# Busbar adapter for a reversing motor starter, 32 A

**Who needs it and why**
Panel builders mount reversing starters on 60 mm busbar systems. They need an adapter that hangs on the bars, carries one motor-protective breaker and two contactors, and feeds the breaker, so that nobody wires each starter to the bars.

**What it must fit**
- Three flat copper bars at 60 mm centres: 12, 15, 20, 25 or 30 mm wide, 5 or 10 mm thick. The bars are dead during fitting.
- Devices 45 mm wide for TH 35 rail (IEC 60715): breaker at upper left, contactors side by side below. Total width 90 mm.
- Breaker terminals: push-in, 6 mm², facing up, 15 mm apart, 10 mm bare.

**Targets**
- 690 V AC, 32 A, 6 kV impulse; between phases 5.5 mm through air and 12.5 mm over surfaces.
- Stays connected through a 5 kA fault (7.5 kA peak).
- Loss 4 W at most; air from -25 to 55 °C; finger-safe from the front (IP20).
- Device mounting face at most 40 mm in front of the bars' front faces; at most 35 mm of depth behind those faces.
- Height 260 mm and mass 0.5 kg at most.
- Each device place takes 50 N, device and clipping hand together.
- Device heights set in steps of 1.5 mm or less.
- The left contactor's lower edge is carried too, over 15 mm of height, in steps of 3 mm or less.
- One person fits it by hand with under 150 N, and removes it with one screwdriver, under 20 N on the release and at most 12 mm of lift.
- An upward pull of 50 N doesn't take it off the bars.

**Business**
- 20,000 a year. A 45 mm wide adapter is to follow in the same family.
- Works cost 12 euro at most, tooling included.
- We are a moulder of electrical accessories. Our moulds take up to four side slides, and final assembly is bench work by hand.

---

**What the bars ask for**

The adapter has to do two things at the bars that pull against each other. It must press hard enough to stay connected at 7.5 kA peak, and slide on by hand with under 150 N. I start there.

A bolted clamp on each bar would give any force I like, but costs three screws and the fitter's time on every adapter. I choose hooks over the bars with a sprung contact in front of each, so hanging it up also connects it. The hook stands directly behind its contact and takes the reaction.

If each contact is slit into two fingers, each carries 3.75 kA at the peak. With a constriction ratio of about 100, the blow-off is 10⁻⁷ × 3750² × ln 100 = 6.5 N a finger, 13 N together. A coil of 1 mm stainless wire, 7.5 N/mm and 17 mm free, stands at 12 mm on the bar. Less 0.2 mm of play in the snaps, it gives 4.8 × 7.5 = 36 N. Half a millimetre of creep costs under 4 N.

The contact meets the bar with a 15° ramp. At a friction of 0.3, three poles need 3 × 36 × (tan 31.7° + 0.3) = 99 N, and the latches add a little. Once the bars are on the crowns this falls to 3 × 2 × 0.3 × 36 = 65 N, so the adapter runs home.

The 5 and 10 mm bars could share one throat if the spring took up the difference. That adds 5 × 7.5 = 37.5 N a pole on thick bars and doubles the fitting force to about 200 N. So each hook gets a small block that the fitter sets to one of two positions. The price is six blocks to set by hand.

**One housing or two**

A single 90 mm housing saves a joint but needs its own large tools. The planned 45 mm adapter would then need a second set. With 12 euro to spend, tooling included, I build two identical 45 mm modules, each a rear base and a front carrier. Only the left one gets live parts. Two connectors and the latch pin tie them together.

The large mouldings are PA6-GF30 V0: stiff, flame-retardant, and able to hold a spring load when warm. Walls are about 2 mm. In the base, the conductor lanes open to the front and two side ducts open to the rear, so plain mould halves form both. Slides are left for the two sides and the top: three, where the tool shop allows four.

The hooks are 7 mm wide. A finger 3 mm thick has a rib behind it, 6.3 mm deep in all, with a section modulus of about 21 mm³. The contact pushes with 36 N, 5 mm below the root. Two devices hang on the left module. With 50 N at each, taken 80 mm in front of the bars at the devices' middles, they add 2 × 50 × 80 / 120 = 67 N at the top hook. Together that is 103 × 5 / 21 = 25 MPa. The clipping hand's share of this is brief, but the spring and the devices' weight load the hook for years, so their share still has to be compared with the creep strength of the chosen grade at the hook's working temperature.

**Three phases in one 45 mm module**

Three lanes lie side by side at 8.8 mm pitch, and the contacts are staggered by 60 mm, so each meets only its own bar. Each contact is a stamped strip of tinned copper, 7 × 1.5 mm. At the slit 5.8 × 1.5 = 8.7 mm² is left, or 3.7 A/mm².

Stamped conductors up to the breaker would need three different shapes. Bought 6 mm² stranded cable needs only cutting, stripping and compacting at its ends, and bends to the terminals. It is welded ultrasonically to the contact, runs up its lane, turns over a saddle and leaves through the head. I estimate 93 °C on the lead in 55 °C air, so the sheath is a 105 °C grade.

**Letting go with one screwdriver**

The top bar's lower edge lies anywhere from 12 to 30 mm below its upper edge. One rocker in each module carries five steps, one for each width, with 0.7 mm of play under the bar. A spring swings it out until the right step lies below the bar. The step in use is in front of the pivot, so a lift draws it further under.

Two separate releases would occupy both hands, and somebody must also lift the adapter. So both rockers are keyed to a common pin, and one button turns them. It sits in the right module, clear of the breaker and its leads; the left window stays empty. The button travels 6.2 mm and swings the rockers 23°, and 19.2° frees the widest bar. The pin's twist uses up part of that margin, so small crush ribs in the hubs remove the free play. Each latch spring (0.6 N/mm, 3 mm of preload) ends at about 9 mm of compression: 2 × 0.6 × 9 = 11 N, plus friction.

**Setting the devices**

Fixed rails would suit one make of device only. The carrier has two undercut rows of screw holes at 5 mm pitch, and loose rails slide along them. Holes of 2.15 mm can't be spaced at 1.25 mm, so I stagger the rail's own holes instead. Four on each side give one matching pair every 1.25 mm; three would give 1.67 mm, which is too coarse. One rail shape serves all three places, the upper one turned over. Two screws fix each. Small pawls only stop a loose rail from falling.

A ledged support under the left contactor uses the same rows. Its single screw head sits in one of four nests 7.5 mm apart and takes the load in shear. The slot cuts through the nests' walls, so the head bears on 4.75 − 3.2 = 1.55 mm of width: 50 / (1.55 × 1.1) = 29 MPa.

All seven screws are bought 2.5 × 8 thread-forming screws. They end in blind holes.

**Order of assembly**

1. Weld the leads to the contacts and lay them in the left base. Push the contact springs onto the carrier's pegs.
2. Snap both carriers on and clip the blocks to the hooks.
3. Join the modules with the connectors.
4. Drop in the latch springs, set the latches against them, press the pin through from the right, and snap in the button.
5. Slide the rails and the support on from below and screw them fast.
6. Bend the leads and test continuity, insulation and latching on gauge bars.

**Check against the brief**

- Bars: met. There are steps for all five widths and settings for both thicknesses.
- Width: met, 90 mm.
- Devices and terminals: met. The rails have the TH 35 profile; the lead tips are 10 mm bare and 15 mm apart.
- Insulation distances: met. Inside, bare copper of two phases is 20 mm apart with 30 mm bars, so no surface path is shorter. The lead tips are over 12.5 mm apart in air. The 6 kV impulse is to be tested.
- Fault: 36 N against 13 N of blow-off; to be tested.
- Loss: 0.48 m of lead at 3.1 mΩ/m gives 1.5 W cold. I estimate 2.4 W hot with the contacts; to be tested.
- Temperature: to be tested. The lead has about 12 °C in hand.
- IP20 from the front: met by size, once the lead tips are in the breaker. The lead exits are 6 mm wide and the empty window is 4.9 × 7.3 mm. The rear is open.
- Depth: met, 33 mm in front of the bars' faces and 27 mm behind.
- Height: met, 212 mm, or 234.5 mm with the support at its lowest.
- Mass: met, 0.35 kg.
- 50 N at each place: the device's middle lies about 47 mm in front of the rail, so it pulls on one lip with 50 × 47 / 35 = 67 N, and 67 × 4 / (44.8 × 1² / 6) = 36 MPa. A narrow device claw raises that, so this is to be tested.
- Device steps: met, 1.25 mm.
- Contactor's lower edge: steps met, 2.5 mm over 17.5 mm. Beyond that only 22.5 mm is left. The load at the low settings is to be tested, as the support's claws hold only the last 10 mm of the rows at the lowest one.
- Fitting force: about 110 N estimated; to be tested.
- Release: about 12 N estimated; to be tested. The left latch is the one to watch, as it gets its motion through the pin.
- Lift: met, 10 mm.
- Upward pull: 50 N on one latch step is 50 / (2 × 3.8) = 7 MPa; to be tested.
- Works cost: not costed. The repeated mouldings and the bought cable serve it, but parts, bench time and the tools' share at 20,000 a year must be added up against the 12 euro before release.

design.py (build123d, millimetres) builds the pieces and their assembly, and ends with product, the parts list, where each made piece names the folder of its shop programs. Its other words: bodies: what moves as one, the first standing still; joins: how the copies of a body hold; joints: a tree, each at 0 in the pose drawn; flexible: thin and springy; stops: copies that meet at the end of a range; followers: pushed along until they touch; springs: their two ends; order: each copy with the way it comes from, and how far; show: about six seconds of the product at work; stands: false if it is held, hung or bolted down; mounted: what a wall, door or bench holds; part_of: the larger machine; limbs: a latch, tab or flap that bends as part of its piece; carries: the load of its use; yearly: how many are made in a year; spec: the ratings, loads, sizes and flows of such a product; tools: tool points with their payload. Part 1 of 2:

FILE: design.py
"""Three-pole busbar adapter for a reversing starter: 90 mm wide, 32 A, 690 V, for bars at 60 mm centres."""
from math import cos, radians, sin, tan

from build123d import *


# A module's pieces share one origin: x from its middle, y back from the face of the hole rows, z up from its lower end.
HALF, HEIGHT, DEPTH = 22.5, 200, 50
WALL, DRAFT, PLAY = 2, 0.5, 0.2
SIDES = (-1, 1)

# 60 mm busbar system: flat bars 12 to 30 wide, 5 or 10 thick
BAR_PITCH, BAR_TOP, BAR_FACE = 60, 168, 23
BAR_WIDTHS, BAR_THIN, BAR_THICK = (12, 15, 20, 25, 30), 5, 10
LANE_PITCH, LANE = 8.8, 7.6
POLES = [((n - 1) * LANE_PITCH, BAR_TOP - n * BAR_PITCH) for n in range(3)]  # lane and top edge of the bar

# Base
SHOULDER, SEAT, BACK = 6.5, 8.5, 22.5  # y of its front edge, of the carrier's seat and of its back
FLOOR, INSIDE = BACK - WALL, HALF - WALL
HEAD_Y, HEAD_Z, ROOF = 40, 169, 197.5
CHIN_X, CHIN_Z = 20.3, 173  # bevel under the head's front corners
TROUGH = 14.4
LANES = [(-LANE / 2, LANE / 2), *[(s * (LANE_PITCH - LANE / 2), s * TROUGH) for s in SIDES]]
DUCT_X, DUCT_Y = 15.6, 10  # side ducts, open to the rear
TUNNEL = (190.3, 197.6)  # z of the button's window
VENTS = [*[((s * 6, s * 14), (13, 21)) for s in SIDES], *[((s * 8.3, s * 10.1), (20, 34.5)) for s in SIDES],
         ((-4, 4), (13, 19)), ((16.7, 18.5), (4, 29)), ((-4, 4), (47.5, 51))]  # x and y of the openings in the top
LABEL_WIDE, LABEL_Y, LABEL_DEEP, LABEL_RAMP = 8.8, (12.6, 43), 1.2, 4
SOLE_HIGH, SOLE_TIP, SOLE_RIB, SOLE_PITCH = 5, 3.8, 1.6, 8.5  # the ribbed bottom wall
TICK_PITCH, TICKS, TICK_Y, TICK_Z, MARK_Z = 6.25, 30, 9.5, 10, 128.5
SNAP_Z, SNAP_PITCH = 31, 50
SNAP_LOW, SNAP_HIGH = 10, 160  # right arms below the third contact and beside the first
SNAPS = [(-1, SNAP_Z), (1, SNAP_LOW), (1, SNAP_HIGH), *[(s, SNAP_Z + n * SNAP_PITCH) for s in SIDES for n in (1, 2)]]
SNAP_X, SNAP_THICK, SNAP_WIDE, SNAP_NOSE, BARB = 10.3, 1.7, 11, 2.5, 0.8
CLIP_X, CLIP_Y, CLIP_Z = -19.2, 12.5, 182  # the arm that holds the head plate, and its ledge in the left duct
LINKS, LINK_SLOT, LINK_Y = (17, 117), 3, 14  # side slots for the connectors
LINK_CATCH, PRONG, LINK_LEG = 12.7, 2.3, 1.2
HOOK_WIDE, HOOK_Y, HOOK_Z, HOOK_R = 7, (35, 38), (-8.5, 11.5), 0.8  # z from the bar's top edge
SPINE, SPINE_Y = 2.5, 41.3  # rib behind the hook's finger

# Carrier
ROW_X, ROW_IN, ROW_OUT, ROW_THICK, ROW_Z = 15, 12.4, 18.3, 4.7, (0.5, 165.5)
ROW_NECK, PILOT_DEEP = 16.8, 7.2
HOLE_PITCH, HOLES, HOLE_Z, PILOT, PILOT_MOUTH = 5, 33, 3.5, 2.15, 2.8
DIMPLE_D, DIMPLE_DEEP = 2.6, 1.2
CHANNEL_TOP, BOSS_Z, BOSS_R, GUARD_Z = 177.5, 18.5, 6.2, 138
COLUMN_X, NICHE_WIDE, NICHE_DEEP = -15.1, 3.7, 4
EXIT_PITCH, EXIT_WIDE, EXIT_DEEP, EXIT_Z = 10, 6, 3.5, 194.8
SADDLE = 2.4
NOTCHES = [(-9.3, 5.5, 3.5), (-2.5, 2, 2), (8, 2, 2.5)]  # in the lower edge: x, width, height

# Thickness block, the foot on each hook
FOOT_WIDE, FOOT_Y, FOOT_Z, FOOT_NOTCH = 11.6, (35.5, 48.5), (-10, 13.5), 44.5
JAW = BAR_FACE + BAR_THICK
FOOT_IN, TONGUE, TONGUE_END, DETENT, JAW_LEAD = HOOK_WIDE / 2 + PLAY, 1.4, 41, 1, (0.9, 4.5)

# Latches on their common pin, button and springs
LATCH_X, LATCH_THICK = (DUCT_X + INSIDE) / 2, 3.8
PIVOT_Y, PIVOT_Z, PIVOT_D = 27, 178.5, 6.5
STEP_ANGLES, TREAD, STEP_PLAY, SWING = (0, 5, 9.5, 13.2, 16.4), 2, 0.7, 23
NOSE = [(37.3, 133), (35.5, 130.7)]
NOSE_RECESS = [(29.5, 132.5), (34.5, 132.5), (28, 145.5), (24, 145.5)]
NECK_Y, NECK_Z, TOE_Z = 17, (159, 172), 133.8
CAM_Y, CAM_Z, CAM_R = 22.5, 193.5, 2.3
SPRING_Y, SPRING_Z, SPRING_D, SPRING_WIRE, PEG_D, PEG_LONG = (25, HEAD_Y - 1.5), 194, 3.8, 0.4, 2.6, 4.5
CHEEK_X, SHELF, HEEL, BARB_ARM = 14, 14, 2.5, 1.2
FLATS, KEY_PLAY, PIN_ARM = 4.4, 0.1, 11.5
CRUSH, CRUSH_D, CRUSH_LONG, CRUSH_PITCH = 0.08, 0.5, 2, 3.6  # interference and sizes of the ribs in the latch's hub
PIN_HEAD, PIN_CATCH = LATCH_X + LATCH_THICK / 2 + PLAY, LATCH_X - 2 * HALF - LATCH_THICK / 2 - PLAY
PIN_ROOT = PIN_CATCH - PIN_ARM

# Contact and its spring: 28 N at rest and 36 N on the bar, where 7.5 kA peak through both fingers lifts with 13 N
STRIP_WIDE, STRIP_THICK, STRIP_Z, STRIP_R = 7, 1.5, (-25, 14), 1.5  # z from the spring's axis
SLIT_WIDE, SLIT_Z = 1.2, (-7, 1)
CROWN_Z, RAMPS, CONTACT_DROP, CONTACT_LIFT, CONTACT_TRAVEL = (-3.5, 4.4), (15, 55), 5, 1, 1.5
WINDOW, GUIDE_Z, GUIDE_D, GUIDE_LONG = (-16.8, 8), -21.4, 3.2, 3.5
CROWN, TAIL = BAR_FACE + CONTACT_LIFT, FLOOR - STRIP_THICK
COIL_Y, COIL_D, COIL_WIRE, COIL_GRIP = (SEAT + 1, CROWN - STRIP_THICK), 6.5, 1, 0.1

# Leads, stranded 6 mm2 with 0.8 of heat-resistant PVC, fanned out to the pitch of the breaker's terminals; their ways take 5.3
LEAD_D, CORE_D, TIP, TIP_LONG, TIP_Y, TIP_Z = 4.8, 3.2, 2.5, 10, -43, 156
ARCH_R, RISE, FAN, LEAD_Z = 27, 10, 7, 195.1
RUN_X, RUN_Y, RUN_R, WELD = 7.75, TAIL - TIP / 2, 3.5 * LEAD_D, 6
RUN_TOP = LEAD_Z - RUN_Y * tan(radians(RISE))

# Mounting rail: IEC 60715 TH 35-7.5
DIN_WIDE, DIN_HIGH, DIN_LIP, DIN_TROUGH = 35, 7.5, 1, 27
RAIL_HALF, PLATE, RAIL_FLOOR, RAIL_WEB, RECESS_D, LEG_X, LEG_END = 22.4, 2.5, 4, 1.7, 20, 11.2, 39
RAIL_HOLES = (-5, 2.5, 21.25, 28.75)  # one pair meets the rows every 1.25 mm
RAIL_POCKETS = [(-15.5, -9.5), (-7.5, -2.5), (2, 5.5), (12, 17), (19, 24), (26.5, 37.3)]
PAWL_Z, PAWL_WIDE, PAWL_NOSE, PAWL_AT = RAIL_POCKETS[-1], 1.4, 0.55, 35.6  # keeps a rail's place while its screws are out
GRIP_X, GRIP_Y, GRIP_Z = ROW_NECK + PLAY, (ROW_THICK + PLAY, SHOULDER - PLAY), (-9, -1)
SKIRT_X, RAIL_FACE = ROW_OUT + PLAY, -PLATE - DIN_HIGH
LIP_BACK, SCREW_HOLE, COUNTERBORE = RAIL_FACE + DIN_LIP, 2.8, 5.4
SCREW_D, SCREW_LONG, SCREW_PITCH, PAN_D, PAN_HIGH, SCREW_SEAT = 2.5, 8, 1.125, 4.75, 2, 1.4
UPPER_SCREW = HOLE_Z + 23 * HOLE_PITCH
LOWER_SCREW = HOLE_Z + 10 * HOLE_PITCH  # the lower rails stand on the nearest step that a trough hole gives
UPPER_RAIL, LOWER_RAIL = UPPER_SCREW + RAIL_HOLES[3], LOWER_SCREW - RAIL_HOLES[1]

# Device support
SUPPORT_TOP, SUPPORT_RIB, SUPPORT_TRAVEL, SLOT_WIDE = LOWER_RAIL - DIN_WIDE / 2 - 0.5, 4.5, 22.5, 3.2
NEST_PITCH, NESTS = 7.5, 4  # seats of the screw's head; one meets a hole of the row every 2.5 mm
SUPPORT_GRIP, SKIRT_RELIEF = SUPPORT_TOP - 3.5, (10, 28)
LEDGE_Z, LEDGE_Y, LEDGE_BOW, RIB_PITCH, RIB, THUMB_RIBS = (-3, -1), -18, 3, 10, 1.5, (1, 3.5, 6)
EYE_X, EYE_WIDE, EYE_Y, EYE_DROP, EYE_D = 17.2, 9.5, (-10, -7.5), 12, 3.2


def about(middle, size):
    return middle - size / 2, middle + size / 2


def front(y):
    """Sketch plane in x and z; it extrudes toward the front."""
    return Plane.XZ.offset(-y)


def drafted(x, y, z, pull="y", at=None):
    """Drafted pad over three spans. It narrows along its `pull` span, and is true to size at its start or `at`."""
    start, end = (x, y, z)["xyz".index(pull)]
    axis = getattr(Axis, pull.upper())
    neutral = Plane(axis.direction * (start if at is None else at), z_dir=axis.direction * (end - start))
    with BuildPart() as pad:
        with Locations(tuple((a + b) / 2 for a, b in (x, y, z))):
            Box(*(abs(b - a) for a, b in (x, y, z)))
        draft(pad.faces().filter_by(axis, reverse=True), neutral, DRAFT)
    return pad.part


def block(x, y, z, pull="y", at=None):
    add(drafted(x, y, z, pull, at))


def pocket(x, y, z, pull="y", at=None):
    add(drafted(x, y, z, pull, at), mode=Mode.SUBTRACT)


def prism(plane, corners, amount, both=False, mode=Mode.ADD):
    """A polygon, extruded along its plane's normal."""
    with BuildSketch(plane) as outline:
        Polygon(*corners, align=None)
    extrude(outline.sketch, amount, dir=plane.z_dir, both=both, mode=mode)


def snap_arm(x, s, z, root, catch):
    """Tapered arm along y, with its face at x and its back toward `s`; its square barb begins at `catch`."""
    way = 1 if catch > root else -1
    nose, tip = x - s * BARB, catch + way * SNAP_NOSE
    with BuildPart() as arm:
        prism(Plane.XY.offset(z), [(x, root), (x, catch), (nose, catch), (nose, catch + way * 0.4), (x, tip),
                                   (x + s * SNAP_THICK / 2, tip), (x + s * SNAP_THICK, root)], SNAP_WIDE, both=True)
        add(drafted(about(x, LANE), (root, tip), about(z, SNAP_WIDE)), mode=Mode.INTERSECT)
    return arm.part


def throat(x, top):
    """Room for the bar in a hook, rounded at the finger's root, and the contact's window."""
    with BuildPart() as room:
        block(about(x, LANE), (SEAT, HOOK_Y[0]), (top + FOOT_Z[0], top + (HOOK_Y[0] - SEAT) * tan(radians(DRAFT))))
        fillet(room.edges().filter_by(Axis.X).group_by(Axis.Y)[-1].sort_by(Axis.Z)[-1], HOOK_R)
        block(about(x, LANE), (SEAT, CROWN), [top - CONTACT_DROP + z for z in WINDOW])
    return room.part


def base_front_cores():
    """The button's tunnel, the hooks' throats and the connectors' catches."""
    return [drafted((DUCT_X, INSIDE), (0, SPRING_Y[1]), TUNNEL), *[throat(x, top) for x, top in POLES],
            *[drafted((s * (TROUGH - 1), s * (DUCT_X + 0.4)), (SEAT, LINK_CATCH), about(z, LINK_SLOT + 1)) for s in SIDES for z in LINKS]]


def base_rear_cores():
    """Windows behind the barbs of the snap arms, and for the head plate's arm."""
    catch = SHOULDER - PLAY
    return [*[drafted((s * (SNAP_X - 2.5), s * SNAP_X), (BACK, catch), about(z, SNAP_WIDE), at=catch) for s, z in SNAPS],
            drafted((CLIP_X - 0.1, CLIP_X + 3), (BACK, SHOULDER), about(CLIP_Z, SNAP_WIDE + 1), at=CLIP_Y)]


def base_vents():
    return [drafted(x, y, (HEIGHT, ROOF - 0.5), "z") for x, y in VENTS]


def make_base():
    """Rear moulding: three conductor lanes open to the front, two ducts open to the rear, head, hooks and sole."""
    row_end = ROW_Z[1] + PLAY
    with BuildPart() as base:
        prism(Plane.YZ, [(SHOULDER, 0), (DEPTH, 0.4), (DEPTH, SOLE_TIP - 1), (DEPTH - 1, SOLE_TIP), (BACK, SOLE_HIGH),
                         (BACK, HEAD_Z), (DEPTH, HEAD_Z + 0.3), (DEPTH, HEIGHT), (0, HEIGHT), (0, row_end + 0.1),
                         (SHOULDER, row_end)], HALF, both=True)
        # Hollow head, ribbed sole and ducts
        pocket(about(0, 3 * HALF), (DEPTH, HEAD_Y), (BAR_TOP, ROOF), at=BACK)
        pocket((-INSIDE, CHEEK_X), (DEPTH, BACK), (BAR_TOP, ROOF), at=BACK)
        for n in range(-2, 3):
            left, right = about(n * SOLE_PITCH, SOLE_PITCH - SOLE_RIB)
            pocket((-INSIDE if n == -2 else left, INSIDE if n == 2 else right), (DEPTH, BACK), (WALL, SOLE_HIGH + 1), at=BACK)
        pocket((-INSIDE, -DUCT_X), (BACK, DUCT_Y), (WALL, ROOF), at=BACK)
        for outer, y, z in [(INSIDE, DUCT_Y, (WALL, CHIN_Z + 3)), (INSIDE, WALL, (CHIN_Z + WALL, TUNNEL[0] - WALL)),
                            (INSIDE, SHELF, (PIVOT_Z, TUNNEL[0] + 0.4)), (CHIN_X - 1.3, WALL, (row_end + WALL, PIVOT_Z))]:
            pocket((DUCT_X, outer), (HEAD_Y, y), z, at=BACK)
        # Seat for the carrier
        pocket((-CHIN_X - PLAY, TROUGH), (0, SHOULDER), (ROW_Z[1], ROOF), at=SEAT)
        pocket((-TROUGH, TROUGH), (0, SEAT), (ROW_Z[1], ROOF), at=SEAT)
        pocket((-GRIP_X, GRIP_X), (SHOULDER, SEAT), (-1, row_end))
        pocket((-HALF - 1, COLUMN_X + PLAY), (0, WALL), (ROW_Z[1], HEIGHT + 1))
        # Lanes, and hollow hooks whose stems rest on the bars
        for x in LANES:
            pocket(x, (SEAT, FLOOR), (WALL, ROOF))
        for x, top in POLES:
            (tip, high), hollow = (top + z for z in HOOK_Z), about(x, HOOK_WIDE - 2 * RIB)
            block(about(x, HOOK_WIDE), (BACK, HOOK_Y[1]), (tip, high), at=HOOK_Y[0])
            block(about(x, SPINE), (HOOK_Y[1], SPINE_Y), (tip, top + SPINE))
            prism(Plane.YZ.offset(x), [(HOOK_Y[1] - 2, tip - 1), (HOOK_Y[1] + 4, tip - 1), (HOOK_Y[1] + 4, tip + 5)],
                  HOOK_WIDE, both=True, mode=Mode.SUBTRACT)
            pocket(hollow, (HOOK_Y[1], BACK), (top + 2 * SPINE, high - WALL))
            pocket(hollow, (HOOK_Y[1], CROWN + SPINE), (top + SPINE, high - WALL))
        block(about(POLES[0][0], SPINE), (BACK, HOOK_Y[0]), (PIVOT_Z, PIVOT_Z + PIVOT_D))  # bridges the latch pin's bore
        add(base_front_cores(), mode=Mode.SUBTRACT)
        with BuildSketch(front(FLOOR)):  # contact guide pins
            with Locations([(x, top - CONTACT_DROP + GUIDE_Z) for x, top in POLES]):
                Circle(GUIDE_D / 2 - PLAY)
        extrude(amount=GUIDE_LONG, taper=DRAFT)
        with BuildSketch(front(SPRING_Y[1])):  # spring peg
            with Locations((LATCH_X, SPRING_Z)):
                Circle(PEG_D / 2)
        extrude(amount=PEG_LONG, taper=3)
        # Snap arms that come through the carrier's floor, and the ledge for the head plate's arm
        add([snap_arm(s * SNAP_X, s, z, FLOOR, SHOULDER - PLAY) for s, z in SNAPS])
        block((-INSIDE - 0.5, CLIP_X), (DUCT_Y, CLIP_Y), about(CLIP_Z, SNAP_WIDE))
        add(base_rear_cores(), mode=Mode.SUBTRACT)
        # Sides: chin, connector slots, and the scale for setting the rails
        for s in SIDES:
            side = Plane.YZ.offset(s * HALF)
            prism(side, [(0, CHIN_Z), (0, ROW_Z[1]), (SHOULDER, ROW_Z[1]), (SHOULDER, CHIN_Z - SHOULDER)],
                  HALF - CHIN_X, both=True, mode=Mode.SUBTRACT)
            for z in LINKS:
                low, high = about(z, LINK_SLOT)
                prism(side, [(LINK_Y, low), (BACK, low), (BACK, high + 2.5), (BACK - 2.5, high), (LINK_Y, high)],
                      WALL + 1, both=True, mode=Mode.SUBTRACT)
            with Locations([(s * HALF, TICK_Y, TICK_Z + n * TICK_PITCH) for n in range(TICKS)]):
                Box(0.3, 3, 0.4, mode=Mode.SUBTRACT)
            with Locations((s * INSIDE, SHOULDER, MARK_Z)):
                Box(8, 0.6, 0.6, mode=Mode.SUBTRACT)
        with Locations((0, PIVOT_Y, PIVOT_Z)):  # bore for the latch pin
            Cylinder(PIVOT_D / 2, 2 * HALF, rotation=(0, 90, 0), mode=Mode.SUBTRACT)
        # Top: vents, slits, label recess and rear notch
        add(base_vents(), mode=Mode.SUBTRACT)
        (start, end), sunk = LABEL_Y, HEIGHT - LABEL_DEEP
        prism(Plane.YZ, [(start, HEIGHT), (start, sunk), (end - LABEL_RAMP, sunk), (end, HEIGHT)],
              LABEL_WIDE / 2, both=True, mode=Mode.SUBTRACT)
    return base.part


def make_carrier():
    """Front moulding: a channel between two undercut rows of screw holes, and the head plate with the lead exits."""
    edge, top = TROUGH - PLAY, ROOF - PLAY
    holes = [HOLE_Z + n * HOLE_PITCH for n in range(HOLES)]
    with BuildPart() as carrier:
        block((-ROW_NECK, ROW_NECK), (ROW_THICK, SEAT), ROW_Z)
        block((-ROW_OUT, ROW_OUT), (ROW_THICK, 0), ROW_Z)
        with BuildSketch(front(WALL)):
            Polygon((edge, ROW_Z[1] - 1), (edge, top), (COLUMN_X, top), (COLUMN_X, HEIGHT), (-HALF, HEIGHT), (-HALF, CHIN_Z),
                    (-CHIN_X, CHIN_Z), (-CHIN_X, CHIN_Z - 6), (-ROW_NECK, ROW_Z[1] - 1), align=None)
        extrude(amount=WALL)
        # Saddles inside the leads' bends turn a pull along the lanes, onto the contacts' pins
        bend_z = RUN_TOP - RUN_R * tan(radians(45 - RISE / 2))
        with BuildPart():
            for x, _ in POLES:
                block(about(x, SADDLE), (WALL, RUN_Y), (bend_z + 3, EXIT_Z - EXIT_WIDE / 2 - 0.5))
            with Locations((0, RUN_Y - RUN_R - CONTACT_LIFT, bend_z)):
                Cylinder(RUN_R - LEAD_D / 2, 2 * HALF, rotation=(0, 90, 0), mode=Mode.INTERSECT)
        # Lead exits, chamfered at both mouths
        block((COLUMN_X - 1, edge - PLAY), (WALL, EXIT_DEEP), (TUNNEL[0] - 0.5, top))
        for y, wide, deep, flare in ((0, EXIT_WIDE, -EXIT_DEEP, 0), (0, EXIT_WIDE + 0.6, -0.5, 45), (EXIT_DEEP, EXIT_WIDE + 0.6, 0.5, 45)):
            with BuildSketch(front(y)):
                with Locations([(n * EXIT_PITCH, EXIT_Z + EXIT_WIDE / 2) for n in (-1, 0, 1)]):
                    SlotCenterToCenter(EXIT_WIDE, wide, rotation=90)
            extrude(amount=deep, taper=flare, mode=Mode.SUBTRACT)
        block((-CHIN_X, -SKIRT_X), (WALL, SHOULDER), (CHIN_Z - 6, CHIN_Z + 1))
        add(snap_arm(CLIP_X, 1, CLIP_Z, WALL, CLIP_Y + PLAY))
        # Seats with hollow pegs that grip the springs' end coils, and stops over both tails of each contact
        for d, y, long, taper, mode in ((LANE - 2 * PLAY, SEAT, COIL_Y[0] - SEAT, DRAFT, Mode.ADD),
                                        (COIL_D - 2 * COIL_WIRE + COIL_GRIP, COIL_Y[0], PEG_LONG, 3, Mode.ADD),
                                        (WALL, SEAT, 2 * PEG_LONG, -DRAFT, Mode.SUBTRACT)):
            with BuildSketch(front(y)):
                with Locations([(x, bar - CONTACT_DROP) for x, bar in POLES]):
                    Circle(d / 2)
            extrude(amount=-long, taper=taper, mode=mode)
        for x, bar in POLES:
            for y, z in ((TAIL, STRIP_Z[0] + RIB / 2), (TAIL - TIP, STRIP_Z[1] - WELD / 2)):
                block(about(x, STRIP_WIDE - 1), (WALL, y - CONTACT_TRAVEL), about(bar - CONTACT_DROP + z, RIB))
        # The channel runs out at 45 degrees into the head plate
        for half, low, high, deep, mode in ((edge, ROW_Z[1] - 1, CHANNEL_TOP + 2.8, SEAT, Mode.ADD),
                                            (ROW_IN, -1, CHANNEL_TOP, SHOULDER, Mode.SUBTRACT)):
            for y in (0, deep):
                with BuildSketch(front(y)):
                    with Locations((0, low)):
                        Rectangle(2 * (half - y * tan(radians(DRAFT))), high - y - low, align=(Align.CENTER, Align.MIN))
            loft(ruled=True, mode=mode)
        with BuildPart():  # boss on the left row
            with Locations((-ROW_NECK, SHOULDER / 2, BOSS_Z)):
                Cone(BOSS_R, BOSS_R - 0.1, SHOULDER, rotation=(90, 0, 0))
            split(bisect_by=Plane.YZ.offset(-ROW_IN - 0.5))
        block((-ROW_IN - 1, -SNAP_X), (SHOULDER, 0), about(GUARD_Z, WALL))  # guard over the top left snap
        # Ramped pocket in the head plate's left column
        block((-CHIN_X, COLUMN_X), (WALL, NICHE_DEEP + RIB), (TUNNEL[0], top))
        prism(Plane.YZ.offset(-CHIN_X), [(0, TUNNEL[0]), (NICHE_DEEP, TUNNEL[0] + NICHE_DEEP), (NICHE_DEEP, ROOF), (0, ROOF + 0.1)],
              NICHE_WIDE, mode=Mode.SUBTRACT)
        # Slots for the snap arms, notches in the lower edge
        for s, z in SNAPS:
            pocket((s * (SNAP_X - 0.05), s * (ROW_IN - 0.1)), (SHOULDER, SEAT), about(z, SNAP_WIDE + 2 * PLAY))
        for x, wide, high in NOTCHES:
            pocket(about(x, wide), (SHOULDER, SEAT), (-1, high))
        block(about(0, LANE - 2 * PLAY), (SEAT, SEAT + 3), (WALL + 0.1, 2 * WALL))  # lug that stands on the sole
        # Blind pilot holes keep the screws away from live parts; dimples core the rows between them
        with Locations(front(0)):
            with Locations([(s * ROW_X, z) for s in SIDES for z in holes]):
                CounterSinkHole(PILOT / 2, PILOT_MOUTH / 2, PILOT_DEEP, 90)
        with Locations([(s * ROW_OUT, ROW_THICK / 2, z + HOLE_PITCH / 2) for s in SIDES for z in holes[:-1]]):
            Cylinder(DIMPLE_D / 2, 2 * DIMPLE_DEEP, rotation=(0, 90, 0), mode=Mode.SUBTRACT)
    return carrier.part


def make_thickness_block():
    """Jaw behind the bar, z from the bar's top edge. It is pushed down off its hook and up again until it clicks:
    with the hook's finger in the front pocket for 10 mm bars, in the rear pocket for 5 mm bars."""
    inner, shift = (-FOOT_IN, FOOT_IN), BAR_THICK - BAR_THIN
    low, high = FOOT_Z
    with BuildPart() as foot:
        block(about(0, FOOT_WIDE), FOOT_Y, (0, high), "z")
        block(about(0, FOOT_WIDE), (JAW, FOOT_Y[1]), (0, low), "z")
        pocket(inner, (JAW, SPINE_Y + shift + PLAY), (high, 0), "z", at=0)
        # Two pockets with chamfered mouths, and a gap between them for the finger's rib
        for near, far in (HOOK_Y, (HOOK_Y[0] + shift, SPINE_Y + shift)):
            pocket(inner, (near, far + PLAY), (low, 0), "z", at=0)
            prism(Plane.YZ, [(near - HOOK_R, 0), (near + 1, 0), (near + 1, -1 - HOOK_R)], FOOT_IN, both=True, mode=Mode.SUBTRACT)
        pocket(about(0, SPINE + 3 * PLAY), (HOOK_Y[1], SPINE_Y), (low, 0), "z", at=0)
        # Lead-in for the bar, and a notch for a screwdriver
        prism(Plane.YZ, [(JAW, low + JAW_LEAD[1]), (JAW, low), (JAW + JAW_LEAD[0], low)], FOOT_WIDE, both=True, mode=Mode.SUBTRACT)
        pocket(about(0, FOOT_WIDE + 1), about(FOOT_NOTCH, 2.6), (low, low + 1.2), "z")
        # Detent tongue that clicks over the hook and holds about 20 N
        pocket((-FOOT_WIDE, 0), (JAW, TONGUE_END + RIB), (high, 0), "z", at=0)
        block((-FOOT_IN - TONGUE, -FOOT_IN), (FOOT_Y[0], TONGUE_END), (0, high), "z")
        prism(front(HOOK_Y[1]), [(-FOOT_IN, 0), (0.1 - FOOT_IN, HOOK_Z[1] - 0.05), (DETENT - FOOT_IN, HOOK_Z[1] + 0.7),
                                 (-FOOT_IN - PLAY, high), (-FOOT_IN - PLAY, 0)], HOOK_Y[1] - FOOT_Y[0] - PLAY)
    return foot.part


def swung(y, z, angle):
    """Where a point of the latch lies at rest, if it lies at y, z with the latch swung in by `angle`."""
    c, s = cos(radians(angle)), sin(radians(angle))
    return PIVOT_Y + (y - PIVOT_Y) * c - (z - PIVOT_Z) * s, PIVOT_Z + (y - PIVOT_Y) * s + (z - PIVOT_Z) * c


def make_latch():
    """Rocker with one step for each bar width. The step in use lies in front of the pivot, so a lift draws it under the bar."""
    steps = [swung(BAR_FACE + y, BAR_TOP - wide - STEP_PLAY, angle) for wide, angle in zip(BAR_WIDTHS, STEP_ANGLES) for y in (0, TREAD)]
    toe = swung(DUCT_Y, TOE_Z, SWING)  # ends the swing on the duct's floor
    arm = [toe, *[(NECK_Y, z) for z in NECK_Z], (CAM_Y, PIVOT_Z + 4), (CAM_Y, CAM_Z + CAM_R), (SPRING_Y[0], CAM_Z + CAM_R),
           (SPRING_Y[0], SPRING_Z - 3), (PIVOT_Y + 4, PIVOT_Z + 3), (PIVOT_Y + 2, PIVOT_Z - 4.5), (BAR_FACE, BAR_TOP + 1)]
    with BuildPart() as latch:
        with BuildSketch(Plane.YZ):
            Polygon(*reversed(steps + NOSE + arm), align=None)
            with Locations((CAM_Y, CAM_Z)):
                Circle(CAM_R)
            with Locations((PIVOT_Y, PIVOT_Z)):
                Circle(PIVOT_D / 2 + WALL)
        extrude(amount=LATCH_THICK / 2, both=True)
        with BuildSketch(Plane.YZ):  # keyed to the pin's flats
            with Locations((PIVOT_Y, PIVOT_Z)):
                Circle((PIVOT_D - PLAY + KEY_PLAY) / 2)
                Rectangle(FLATS + KEY_PLAY, PIVOT_D, mode=Mode.INTERSECT)
        extrude(amount=LATCH_THICK / 2, both=True, mode=Mode.SUBTRACT)
        with BuildSketch(Plane.YZ):  # crush ribs grip the flats, so that the left latch follows the right one without play
            with Locations((PIVOT_Y, PIVOT_Z)):
                with GridLocations(FLATS - CRUSH + CRUSH_D, CRUSH_PITCH, 2, 2):
                    Circle(CRUSH_D / 2)
        extrude(amount=CRUSH_LONG / 2, both=True)
        for s in SIDES:
            prism(Plane.YZ.offset(s * LATCH_THICK / 2), NOSE_RECESS, 1, both=True, mode=Mode.SUBTRACT)
        with Locations((0, SPRING_Y[0], SPRING_Z)):
            Cylinder(PEG_D / 2, 3, rotation=(90, 0, 0))
    return latch.part


def make_latch_pin():
    """Pivot through both heads, x from the right module's middle. Its flats turn both latches as one;
    its head lies just under the side wall's face, and its barb springs out behind the left latch."""
    flat, head, catch, tip = FLATS / 2, PIN_HEAD, PIN_CATCH, PIN_ROOT - SNAP_NOSE
    with BuildPart() as pin:
        with BuildSketch(Plane.YZ.offset(tip)):
            Circle((PIVOT_D - PLAY) / 2)
        extrude(amount=HALF - PLAY - tip)
        chamfer(pin.edges().sort_by(Axis.X)[0], 1.4)
        # Flats, and the slit that frees the barb's arm
        prism(Plane.XY, [(tip, -flat), (head, -flat), (head, -FLATS), (HALF, -FLATS), (HALF, FLATS), (head, FLATS), (head, flat),
                         (catch + 1, flat), (catch + 1, 0), (catch, 0), (catch, flat + 0.7), (catch - 0.5, flat + 0.7),
                         (catch - SNAP_NOSE, flat), (tip, flat)], PIVOT_D, both=True, mode=Mode.INTERSECT)
        for s in SIDES:
            pocket((PIN_ROOT, catch + 1), (flat - 2 * BARB_ARM, flat - BARB_ARM), (s * PIVOT_D, 0), "z", at=0)
    return pin.part


def make_button():
    """Release slide with a slot for the screwdriver that pushes it. It goes in from the front until its heel snaps behind the shelf."""
    low, high, end = TUNNEL[0] + 0.3, TUNNEL[1] - 0.4, CAM_Y - CAM_R
    arm, slit, heel, tip = low + BARB_ARM, low + 2 * BARB_ARM, low - PLAY - BARB, SHELF + HEEL
    with BuildPart() as button:
        prism(Plane.YZ, [(PLAY, low), (SHELF, low), (SHELF, heel), (SHELF + 0.5, heel), (tip, low), (tip, arm), (HEEL, arm), (HEEL, slit),
                         (tip + 1, slit), (tip + 1, low), (end, low), (end, high), (PLAY, high)], LATCH_THICK / 2 + PLAY, both=True)
        pocket(about(0, 1.2), (PLAY, 1.2), (low + 0.8, high - 0.8))
        for s in SIDES:
            pocket((s * LATCH_THICK, s * WALL / 2), (HEEL, end - WALL), (slit + BARB_ARM, high - BARB_ARM), "x")
    return button.part


def make_connector():
    """Sits in the slots of two modules: prongs straddle both side walls, legs snap into both inner walls."""
    prong, leg, tip, catch, rear = WALL + PLAY, HALF - DUCT_X - PLAY, DUCT_Y + 0.4, LINK_CATCH - PLAY, BACK - PLAY
    with BuildPart() as connector:
        with BuildSketch():
            Polygon((0, LINK_Y), (prong, LINK_Y), (prong, tip + 1), (prong + 0.4, tip), (prong + PRONG, tip), (prong + PRONG, FLOOR),
                    (leg - LINK_LEG, FLOOR), (leg - LINK_LEG, tip), (leg - PLAY, tip), (leg + BARB, catch - 0.4),
                    (leg + BARB, catch), (leg, catch), (leg, rear), (0, rear), align=None)
            mirror(about=Plane.YZ)
        extrude(amount=(LINK_SLOT - PLAY) / 2, both=True)
    return connector.part


def contact_line():
    tail, crown = FLOOR - STRIP_THICK / 2, CROWN - STRIP_THICK / 2
    low, high = (z + s * (crown - tail) / tan(radians(ramp)) for s, z, ramp in zip(SIDES, CROWN_Z, RAMPS))
    return [(tail, STRIP_Z[0]), (tail, low), *[(crown, z) for z in CROWN_Z], (tail, high), (tail, STRIP_Z[1])]


def make_contact():
    """Ramped copper bridge: its flat crown is slit into two fingers, its lower tail rides on a pin, its upper tail takes the lead."""
    line = contact_line()
    with BuildPart() as contact:
        with BuildLine(Plane.YZ) as path:
            FilletPolyline(*line, radius=STRIP_R + STRIP_THICK / 2)
        with BuildSketch(Plane.XY.offset(STRIP_Z[0])):
            with Locations((0, line[0][0])):
                Rectangle(STRIP_WIDE, STRIP_THICK)
        sweep(path=path.wire())
        with BuildSketch(front(CROWN)):
            with Locations((0, sum(SLIT_Z) / 2)):
                SlotCenterToCenter(SLIT_Z[1] - SLIT_Z[0], SLIT_WIDE, rotation=90)
            with Locations((0, GUIDE_Z)):
                Circle(GUIDE_D / 2)
        extrude(amount=CROWN - TAIL, mode=Mode.SUBTRACT)
    return contact.part


def coil(outer, wire, seats):
    with BuildPart() as spring:
        with BuildSketch():
            Circle(outer / 2)
            Circle(outer / 2 - wire, mode=Mode.SUBTRACT)
        extrude(amount=seats[1] - seats[0])
    return spring.part


def make_contact_spring():
    return coil(COIL_D, COIL_WIRE, COIL_Y)


def make_latch_spring():
    return coil(SPRING_D, SPRING_WIRE, SPRING_Y)


def make_lead(pole, sheath):
    """Sheath or copper core of a lead: up its lane, out of the head and down to the breaker."""
    x, start = (pole - 1) * RUN_X, POLES[pole][1] - CONTACT_DROP + STRIP_Z[1] + 0.5
    plane = Plane.YZ.rotated((0, 0, (pole - 1) * FAN))
    plane.origin = (x, RUN_Y, 0)
    reach, slope, bare = TIP_Y - RUN_Y, tan(radians(RISE)), TIP_Z + TIP_LONG
    with BuildPart() as lead:
        with BuildLine(plane) as path:
            FilletPolyline((0, start), (0, RUN_TOP), (-RUN_Y, LEAD_Z), radius=RUN_R)
            FilletPolyline((-RUN_Y, LEAD_Z), (reach, LEAD_Z - TIP_Y * slope), (reach, bare), radius=ARCH_R)
        with BuildSketch(Plane((x, RUN_Y, start))):
            Circle((LEAD_D if sheath else CORE_D) / 2)
            if sheath:
                Circle(CORE_D / 2, mode=Mode.SUBTRACT)
        sweep(path=path.wire())
        if not sheath:
            for end, long in (((0, start), WELD + 0.5), ((reach, bare), TIP_LONG)):
                with Locations(plane.from_local_coords(end)):
                    Box(TIP, TIP, long, align=(Align.CENTER, Align.CENTER, Align.MAX))
    return lead.part


def rail_front_cores():
    """Windows in the trough, through which the grips are formed."""
    return [drafted((s * GRIP_X, s * (SKIRT_X + 0.3)), (-RAIL_FLOOR, GRIP_Y[0]), GRIP_Z, at=GRIP_Y[0]) for s in SIDES]


def rail_rear_cores():
    """Room behind both lips, between the legs."""
    return [drafted((-LEG_X, LEG_X), (0, LIP_BACK), (t * DIN_TROUGH / 2, t * (LEG_END + 1)), at=LIP_BACK) for t in SIDES]


def rail_side_cores(s):
    """Room behind both lips over the leg on side `s`, and the slits that free the pawl in the floor of its last pocket."""
    near, far = about(ROW_THICK / 2, PAWL_WIDE)
    slits = [((near - 1.2, near), PAWL_Z), ((far, far + 1.2), PAWL_Z), ((near - 1, far + 1), (PAWL_Z[1] - 1, PAWL_Z[1]))]
    return [*[drafted((s * RAIL_HALF, s * (LEG_X - 0.1)), (LIP_BACK, -PLATE), (t * (DIN_TROUGH - PLAY) / 2, t * (DIN_WIDE / 2 + 1)), "x")
              for t in SIDES],
            *[drafted((s * RAIL_HALF, s * (SKIRT_X - 1)), y, z, "x") for y, z in slits]]


def make_rail():
    """Mounting rail, z from its middle line, legs upward."""
    across, inside = (-HALF - 1, HALF + 1), DIN_TROUGH - 2 * RAIL_WEB
    with BuildPart() as rail:
        block(across, (GRIP_Y[1], RAIL_FACE), about(0, DIN_WIDE), at=RAIL_FACE)
        block(across, (GRIP_Y[1], -PLATE), (0, LEG_END))
        Box(2 * RAIL_HALF, DEPTH, HEIGHT, mode=Mode.INTERSECT)
        fillet(rail.edges().filter_by(Axis.Y, tolerance=1), 0.8)
        # Stepped trough with a round recess
        pocket(across, (RAIL_FACE, -RAIL_FLOOR - 1.5), about(0, inside))
        fillet(rail.edges().filter_by(Axis.X).group_by(Axis.Y)[0].sort_by(Axis.Z)[1:3], 1)
        pocket(across, (RAIL_FACE, -RAIL_FLOOR), about(0, inside - 2))
        with Locations((0, -RAIL_FLOOR, 0)):
            Cylinder(RECESS_D / 2, 1, rotation=(90, 0, 0), mode=Mode.SUBTRACT)
        # Underside: skirts beside the rows, open between the legs
        pocket((-SKIRT_X, SKIRT_X), (GRIP_Y[1], 0), (-DIN_WIDE, LEG_END + 1), at=0)
        pocket((-LEG_X, LEG_X), (0, -1.5), about(0, DIN_TROUGH - 2 * WALL))
        add(rail_rear_cores(), mode=Mode.SUBTRACT)
        for s in SIDES:
            prism(front(ROW_THICK / 2), [(s * (SKIRT_X - PAWL_NOSE), PAWL_AT), *[(s * (SKIRT_X + 0.1), z) for z in about(PAWL_AT, 1.3)]],
                  1, both=True)
            add(rail_side_cores(s), mode=Mode.SUBTRACT)
            pocket(about(s * ROW_X, COUNTERBORE + PLAY), (RAIL_FACE + 2, -RAIL_FLOOR), about(0, inside), at=RAIL_FACE)
            for z in RAIL_POCKETS:
                pocket((s * RAIL_HALF, s * (SKIRT_X + 1.5)), (-0.7, ROW_THICK), z, "x")
            block((s * GRIP_X, s * (SKIRT_X + 1)), GRIP_Y, GRIP_Z)  # grip behind the row
        add(rail_front_cores(), mode=Mode.SUBTRACT)
        with Locations(front(-RAIL_FLOOR)):
            with Locations([(s * ROW_X, z) for s in SIDES for z in RAIL_HOLES]):
                CounterBoreHole(SCREW_HOLE / 2, COUNTERBORE / 2, RAIL_FLOOR - SCREW_SEAT, RAIL_FLOOR)
    return rail.part


def support_front_cores():
    """Notches in the top edge, through which the grips are formed."""
    return [drafted((s * GRIP_X, s * (SKIRT_X + 0.1)), (-WALL, GRIP_Y[0]), (SUPPORT_GRIP, SUPPORT_TOP + 1), at=GRIP_Y[0]) for s in SIDES]


def make_support():
    """Ribbed tray that slides on the rows and carries the lower edge of a device on its ledge."""
    low, high = LEDGE_Z
    with BuildPart() as support:
        block((-RAIL_HALF, RAIL_HALF), (0, LEDGE_Y - LEDGE_BOW), LEDGE_Z)
        block((-RAIL_HALF, RAIL_HALF), (0, -WALL), (low, SUPPORT_TOP))
        for x in [(s * (RAIL_HALF - WALL), s * RAIL_HALF) for s in SIDES] + [about(n * RIB_PITCH, RIB) for n in (-1, 0, 1)]:
            block(x, (0, -SUPPORT_RIB), (low, SUPPORT_TOP))
            block(x, (0, LEDGE_Y), (low, high + 2.5))
        block((-RIB_PITCH, RIB_PITCH), (0, -SUPPORT_RIB), about(SUPPORT_TOP - SUPPORT_RIB, RIB))
        # Bowed front edge, ramped rib ends
        with BuildSketch(Plane.XY.offset(low)):
            with BuildLine():
                Polyline((-HALF, LEDGE_Y), (-HALF, 0), (HALF, 0), (HALF, LEDGE_Y))
                ThreePointArc((HALF, LEDGE_Y), (0, LEDGE_Y - LEDGE_BOW + PLAY), (-HALF, LEDGE_Y))
            make_face()
        extrude(amount=DEPTH, both=True, mode=Mode.INTERSECT)
        prism(Plane.YZ, [(LEDGE_Y, high + 0.5), (LEDGE_Y + 3, high + 3), (LEDGE_Y, high + 3)], HALF, both=True, mode=Mode.SUBTRACT)
        # Thumb grip in the right bay
        bay = (RIB_PITCH, RAIL_HALF - 1)
        for z in THUMB_RIBS:
            block(bay, (-WALL, -WALL - 0.8), about(z, 1.2))
        block(bay, (0, LEDGE_Y + 4), (high - 1, high + 1))
        # Skirts and grips round the rows
        for s in SIDES:
            block((s * SKIRT_X, s * RAIL_HALF), (0, GRIP_Y[1]), (low, SUPPORT_TOP))
            pocket((s * (SKIRT_X - 1), s * (RAIL_HALF - WALL)), (GRIP_Y[1], 0), SKIRT_RELIEF)
            block((s * GRIP_X, s * (SKIRT_X + 1)), GRIP_Y, (SUPPORT_GRIP, SUPPORT_TOP), at=0)
        add(support_front_cores(), mode=Mode.SUBTRACT)
        prism(Plane.YZ, [(0, low - 1), (SHOULDER, low - 1), (SHOULDER, high + SHOULDER), (0, high)], HALF, both=True, mode=Mode.SUBTRACT)
        # Slot in the left bay
        block((1 - RAIL_HALF, -RIB_PITCH), (-WALL, -PLATE), (high - 1, SUPPORT_GRIP - 0.5))
        with BuildSketch(front(0)):
            with Locations((-ROW_X, HOLE_Z + SUPPORT_TRAVEL / 2)):
                SlotOverall(SUPPORT_TRAVEL + SCREW_D, SLOT_WIDE, rotation=90)
        extrude(amount=PLATE, mode=Mode.SUBTRACT)
        with BuildSketch(front(-SCREW_SEAT)):  # the screw's head lies in a nest and takes the load in shear
            with Locations([(-ROW_X, HOLE_Z + n * NEST_PITCH) for n in range(NESTS)]):
                Circle((PAN_D + 0.3) / 2)
        extrude(amount=PLATE - SCREW_SEAT, mode=Mode.SUBTRACT)
        # Eye
        block(about(EYE_X, EYE_WIDE), (EYE_Y[1], 0), (low - 0.3, high - 1))
        with BuildSketch(front(EYE_Y[1])) as eye:
            with Locations((EYE_X, -EYE_DROP)):
                Rectangle(EYE_WIDE, EYE_DROP + low + 1, align=(Align.CENTER, Align.MIN))
                with Locations((0, EYE_WIDE / 2)):
                    Circle(EYE_D / 2, mode=Mode.SUBTRACT)
            fillet(eye.vertices().group_by(Axis.Y)[0], 3.5)
        extrude(amount=EYE_Y[1] - EYE_Y[0])
    return support.part


def make_screw():
    """Thread-forming pan-head screw with a cross recess."""
    with BuildPart() as screw:
        with BuildSketch(Plane.XZ) as section:
            Polygon((0, -SCREW_LONG), (0.25, -SCREW_LONG), (SCREW_D / 2, 2 - SCREW_LONG), (SCREW_D / 2, 0),
                    (PAN_D / 2, 0), (PAN_D / 2, PAN_HIGH), (0, PAN_HIGH), align=None)
            fillet(section.vertices().group_by(Axis.Y)[-1].sort_by(Axis.X)[-1], 1)
        revolve(axis=Axis.Z)
        for angle in (0, 90):
            prism(Plane.XZ.rotated((0, 0, angle)), [(-1.3, PAN_HIGH), (-0.4, 0.7), (0.4, 0.7), (1.3, PAN_HIGH)],
                  0.3, both=True, mode=Mode.SUBTRACT)
    return screw.part


MODULES = (-HALF, HALF)
LEFT, RIGHT = MODULES


def place(module, x=0, y=0, z=0):
    """A point of a module in the product, whose lowest point is the support's eye."""
    return module + x, y, z + EYE_DROP

FEET = [place(m, x, 0, top) for m in MODULES for x, top in POLES]
RAILS = [Location(place(LEFT, z=UPPER_RAIL), (0, 180, 0)), *[Location(place(m, z=LOWER_RAIL)) for m in MODULES]]
CONTACTS = [place(LEFT, x, 0, top - CONTACT_DROP) for x, top in POLES]
SCREWS = [place(LEFT, s * ROW_X, -SCREW_SEAT, UPPER_SCREW) for s in SIDES] + [place(LEFT, -ROW_X, -SCREW_SEAT, HOLE_Z)]
BLACK_SCREWS = [place(m, s * ROW_X, -SCREW_SEAT, LOWER_SCREW) for m in MODULES for s in SIDES]

if __name__ == "__main__":
    base, carrier, foot, rail, screw = make_base(), make_carrier(), make_thickness_block(), make_rail(), make_screw()
    latch, spring, connector = make_latch(), make_latch_spring(), make_connector()
    contact, contact_spring = make_contact(), make_contact_spring()
    assembly = Compound(children=[
        *[Location(place(m)) * base for m in MODULES],  # Base
        *[Location(place(m)) * carrier for m in MODULES],  # Carrier
        *[Location(p) * foot for p in FEET],  # Thickness block
        *[Location(place(m, LATCH_X)) * latch for m in MODULES],  # Latch
        Location(place(RIGHT, 0, PIVOT_Y, PIVOT_Z)) * make_latch_pin(),  # Latch pin-1
        Location(place(RIGHT, LATCH_X)) * make_button(),  # Button-1
        *[Location(place(m, LATCH_X, SPRING_Y[0], SPRING_Z), (-90, 0, 0)) * spring for m in MODULES],  # Latch spring
        *[Location(place(0, z=z)) * connector for z in LINKS],  # Connector
        *[Location(p) * contact for p in CONTACTS],  # Contact
        *[Location((x, COIL_Y[0], z), (-90, 0, 0)) * contact_spring for x, _, z in CONTACTS],  # Contact spring
        Location(place(LEFT)) * make_lead(0, sheath=False),  # Lead L1-1
        Location(place(LEFT)) * make_lead(1, sheath=False),  # Lead L2-1
        Location(place(LEFT)) * make_lead(2, sheath=False),  # Lead L3-1
        Location(place(LEFT)) * make_lead(0, sheath=True),  # Sheath L1-1
        Location(place(LEFT)) * make_lead(1, sheath=True),  # Sheath L2-1
        Location(place(LEFT)) * make_lead(2, sheath=True),  # Sheath L3-1
        *[at * rail for at in RAILS],  # Rail
        Location(place(LEFT)) * make_support(),  # Support-1
        *[Location(p, (90, 0, 0)) * screw for p in SCREWS],  # Screw
        *[Location(p, (90, 0, 0)) * screw for p in BLACK_SCREWS],  # Black screw
    ])

GREY, BLACK = "#d6d7d4 plastic", "#1c1b1b plastic"
FRONT, REAR, BELOW = [0, -1, 0], [0, 1, 0], [0, 0, -1]
STROKE = swung(CAM_Y, CAM_Z, -SWING)[0] - CAM_Y
LOOSE, UNDONE = 360, 16 * 360  # a screw leaves its thread after six turns; the rest lifts it clear of the rails
BLOCKS = {f"Thickness block-{n + 1}": f"Base-{n // 3 + 1}" for n in range(6)}
FIXINGS = {f"{name}-{n}": at for name, places in (("Screw", SCREWS), ("Black screw", BLACK_SCREWS)) for n, at in enumerate(places, 1)}
CARRIERS = {"Rail-1": "Carrier-1", "Rail-2": "Carrier-1", "Rail-3": "Carrier-2"}
RAIL_GAP = UPPER_RAIL - LOWER_RAIL - 2 * LEG_END
SETTINGS = {  # travel down the rows, the screws that hold the setting, how far they are undone, and what is lowered first
    "Rail-1": ([0, RAIL_GAP + SUPPORT_TRAVEL], ["Screw-1", "Screw-2"], UNDONE, ["Support-1", "Rail-2"]),
    "Rail-2": ([-RAIL_GAP, SUPPORT_TRAVEL], ["Black screw-1", "Black screw-2"], UNDONE, ["Support-1"]),
    "Rail-3": ([LOWER_RAIL + LEG_END - ROW_Z[1], LOWER_RAIL + LEG_END], ["Black screw-3", "Black screw-4"], UNDONE, []),
    "Support-1": ([0, SUPPORT_TRAVEL], ["Screw-3"], LOOSE, []),
}


def freed(copy, below):
    """Joint values that free a rail or the support for its whole travel."""
    return {**{f"undo {screw}": SETTINGS[one][2] for one in (copy, *below) for screw in SETTINGS[one][1]},
            **{f"set {one}": SUPPORT_TRAVEL for one in below}}


def joint(name, kind, moves, at, axis, travel, **more):
    return {"name": name, "type": kind, "on": "frame", "moves": moves, "at": at, "axis": axis, "range": travel, **more}


def put(copies, way, travel):
    return {"put": copies, "from": way, "travel": travel}


def closing(m, carrier):
    return [{"put": [carrier], "path": [[0, -8.8, 0], [0, 0, -5], [0, -12, 0], [0, 0, -HEIGHT]]},
            put([f"Thickness block-{3 * m - n}" for n in range(3)], BELOW, 25)]


product = {
    "name": "Busbar adapter for a reversing starter, 90 mm, 32 A",
    "yearly": 20000,
    "pieces": {
        "Base": {"folder": "base", "material": "PA6-GF30 V0", "finish": GREY},
        "Carrier": {"folder": "carrier", "material": "PA6-GF30 V0", "finish": GREY},
        "Thickness block": {"folder": "thickness_block", "material": "PA6-GF30 V0", "finish": GREY},
        "Rail": {"folder": "rail", "material": "PA6-GF30 V0", "finish": BLACK},
        "Support": {"folder": "support", "material": "PA6-GF30 V0", "finish": BLACK},
        "Latch": {"folder": "latch", "material": "PA6-GF30 V0", "finish": BLACK},
        "Latch pin": {"folder": "latch_pin", "material": "PA6-GF30 V0", "finish": BLACK},
        "Button": {"folder": "button", "material": "PA6 V0", "finish": BLACK},
        "Connector": {"folder": "connector", "material": "PA6 V0", "finish": GREY},
        "Contact": {"folder": "contact", "material": "copper ETP", "finish": "tin"},
        "Contact spring": {"folder": "contact_spring", "material": "stainless steel 304", "finish": "stainless steel"},
        "Latch spring": {"folder": "latch_spring", "material": "spring steel", "finish": "zinc steel"},
        **{f"{part} L{n}": {"bought": f"stranded PVC cable 6 mm2, rated 105 C, lead L{n}", "material": material, "finish": finish, "flexible": part == "Sheath"}
           for part, material, finish in (("Lead", "copper", "copper"), ("Sheath", "PVC", BLACK)) for n in (1, 2, 3)},
        "Screw": {"bought": "TAPPING 2.5x8", "finish": "zinc steel"},
        "Black screw": {"bought": "TAPPING 2.5x8", "finish": "blackened steel"},
    },
    "bodies": {
        "frame": ["Base-1"],
        "latches": ["Latch pin-1", "Latch-1", "Latch-2"],
        **{copy: [copy] for copy in ("Button-1", *BLOCKS, *SETTINGS, *FIXINGS)},
        # Only the welded end of a lead lifts with its contact: the rest bends onto its saddle
        **{f"pole {n}": [f"Contact-{n}", f"Lead L{n}-1", f"Sheath L{n}-1"] for n in (1, 2, 3)},
    },
    "joins": [
        *[[f"Carrier-{m}", f"Base-{m}", "snap"] for m in (1, 2)],
        ["Latch pin-1", "Latch-1", "snap"],
        *[[f"Connector-{n}", f"Base-{m}", "snap"] for n in (1, 2) for m in (1, 2)],
        *[[f"Lead L{n}-1", f"Contact-{n}", "weld"] for n in (1, 2, 3)],  # ultrasonic
    ],
    "joints": [
        joint("release", "slide", "Button-1", place(RIGHT, LATCH_X, SHELF / 2, SPRING_Z), REAR, [0, STROKE]),
        joint("swing", "hinge", "latches", place(RIGHT, LATCH_X, PIVOT_Y, PIVOT_Z), [-1, 0, 0], [0, SWING]),
        *[joint(f"lift {n}", "slide", f"pole {n}", [x, TAIL, z], FRONT, [0, CONTACT_TRAVEL]) for n, (x, _, z) in enumerate(CONTACTS, 1)],
        # For 5 mm bars a block is pulled off its finger and goes back on 5 mm further forward
        *[joint(f"unclip {copy}", "slide", copy, [x, HOOK_Y[0], z], BELOW, [0, -HOOK_Z[0] - 1], comes_out=True, holds_by=[copy, on])
          for (copy, on), (x, _, z) in zip(BLOCKS.items(), FEET)],
        *[joint(f"undo {copy}", "screw", copy, at, FRONT, [0, UNDONE], pitch=SCREW_PITCH, comes_out=True) for copy, at in FIXINGS.items()],
        # Pawls hold a rail only until its screws are back in the nearest holes; unscrewed, all four slide off below
        *[joint(f"set {copy}", "slide", copy, FIXINGS[screws[0]], BELOW, travel, holds_by=[copy, CARRIERS.get(copy, screws[0])],
                after=freed(copy, below), comes_out=copy == "Rail-3")
          for copy, (travel, screws, _, below) in SETTINGS.items()],
    ],
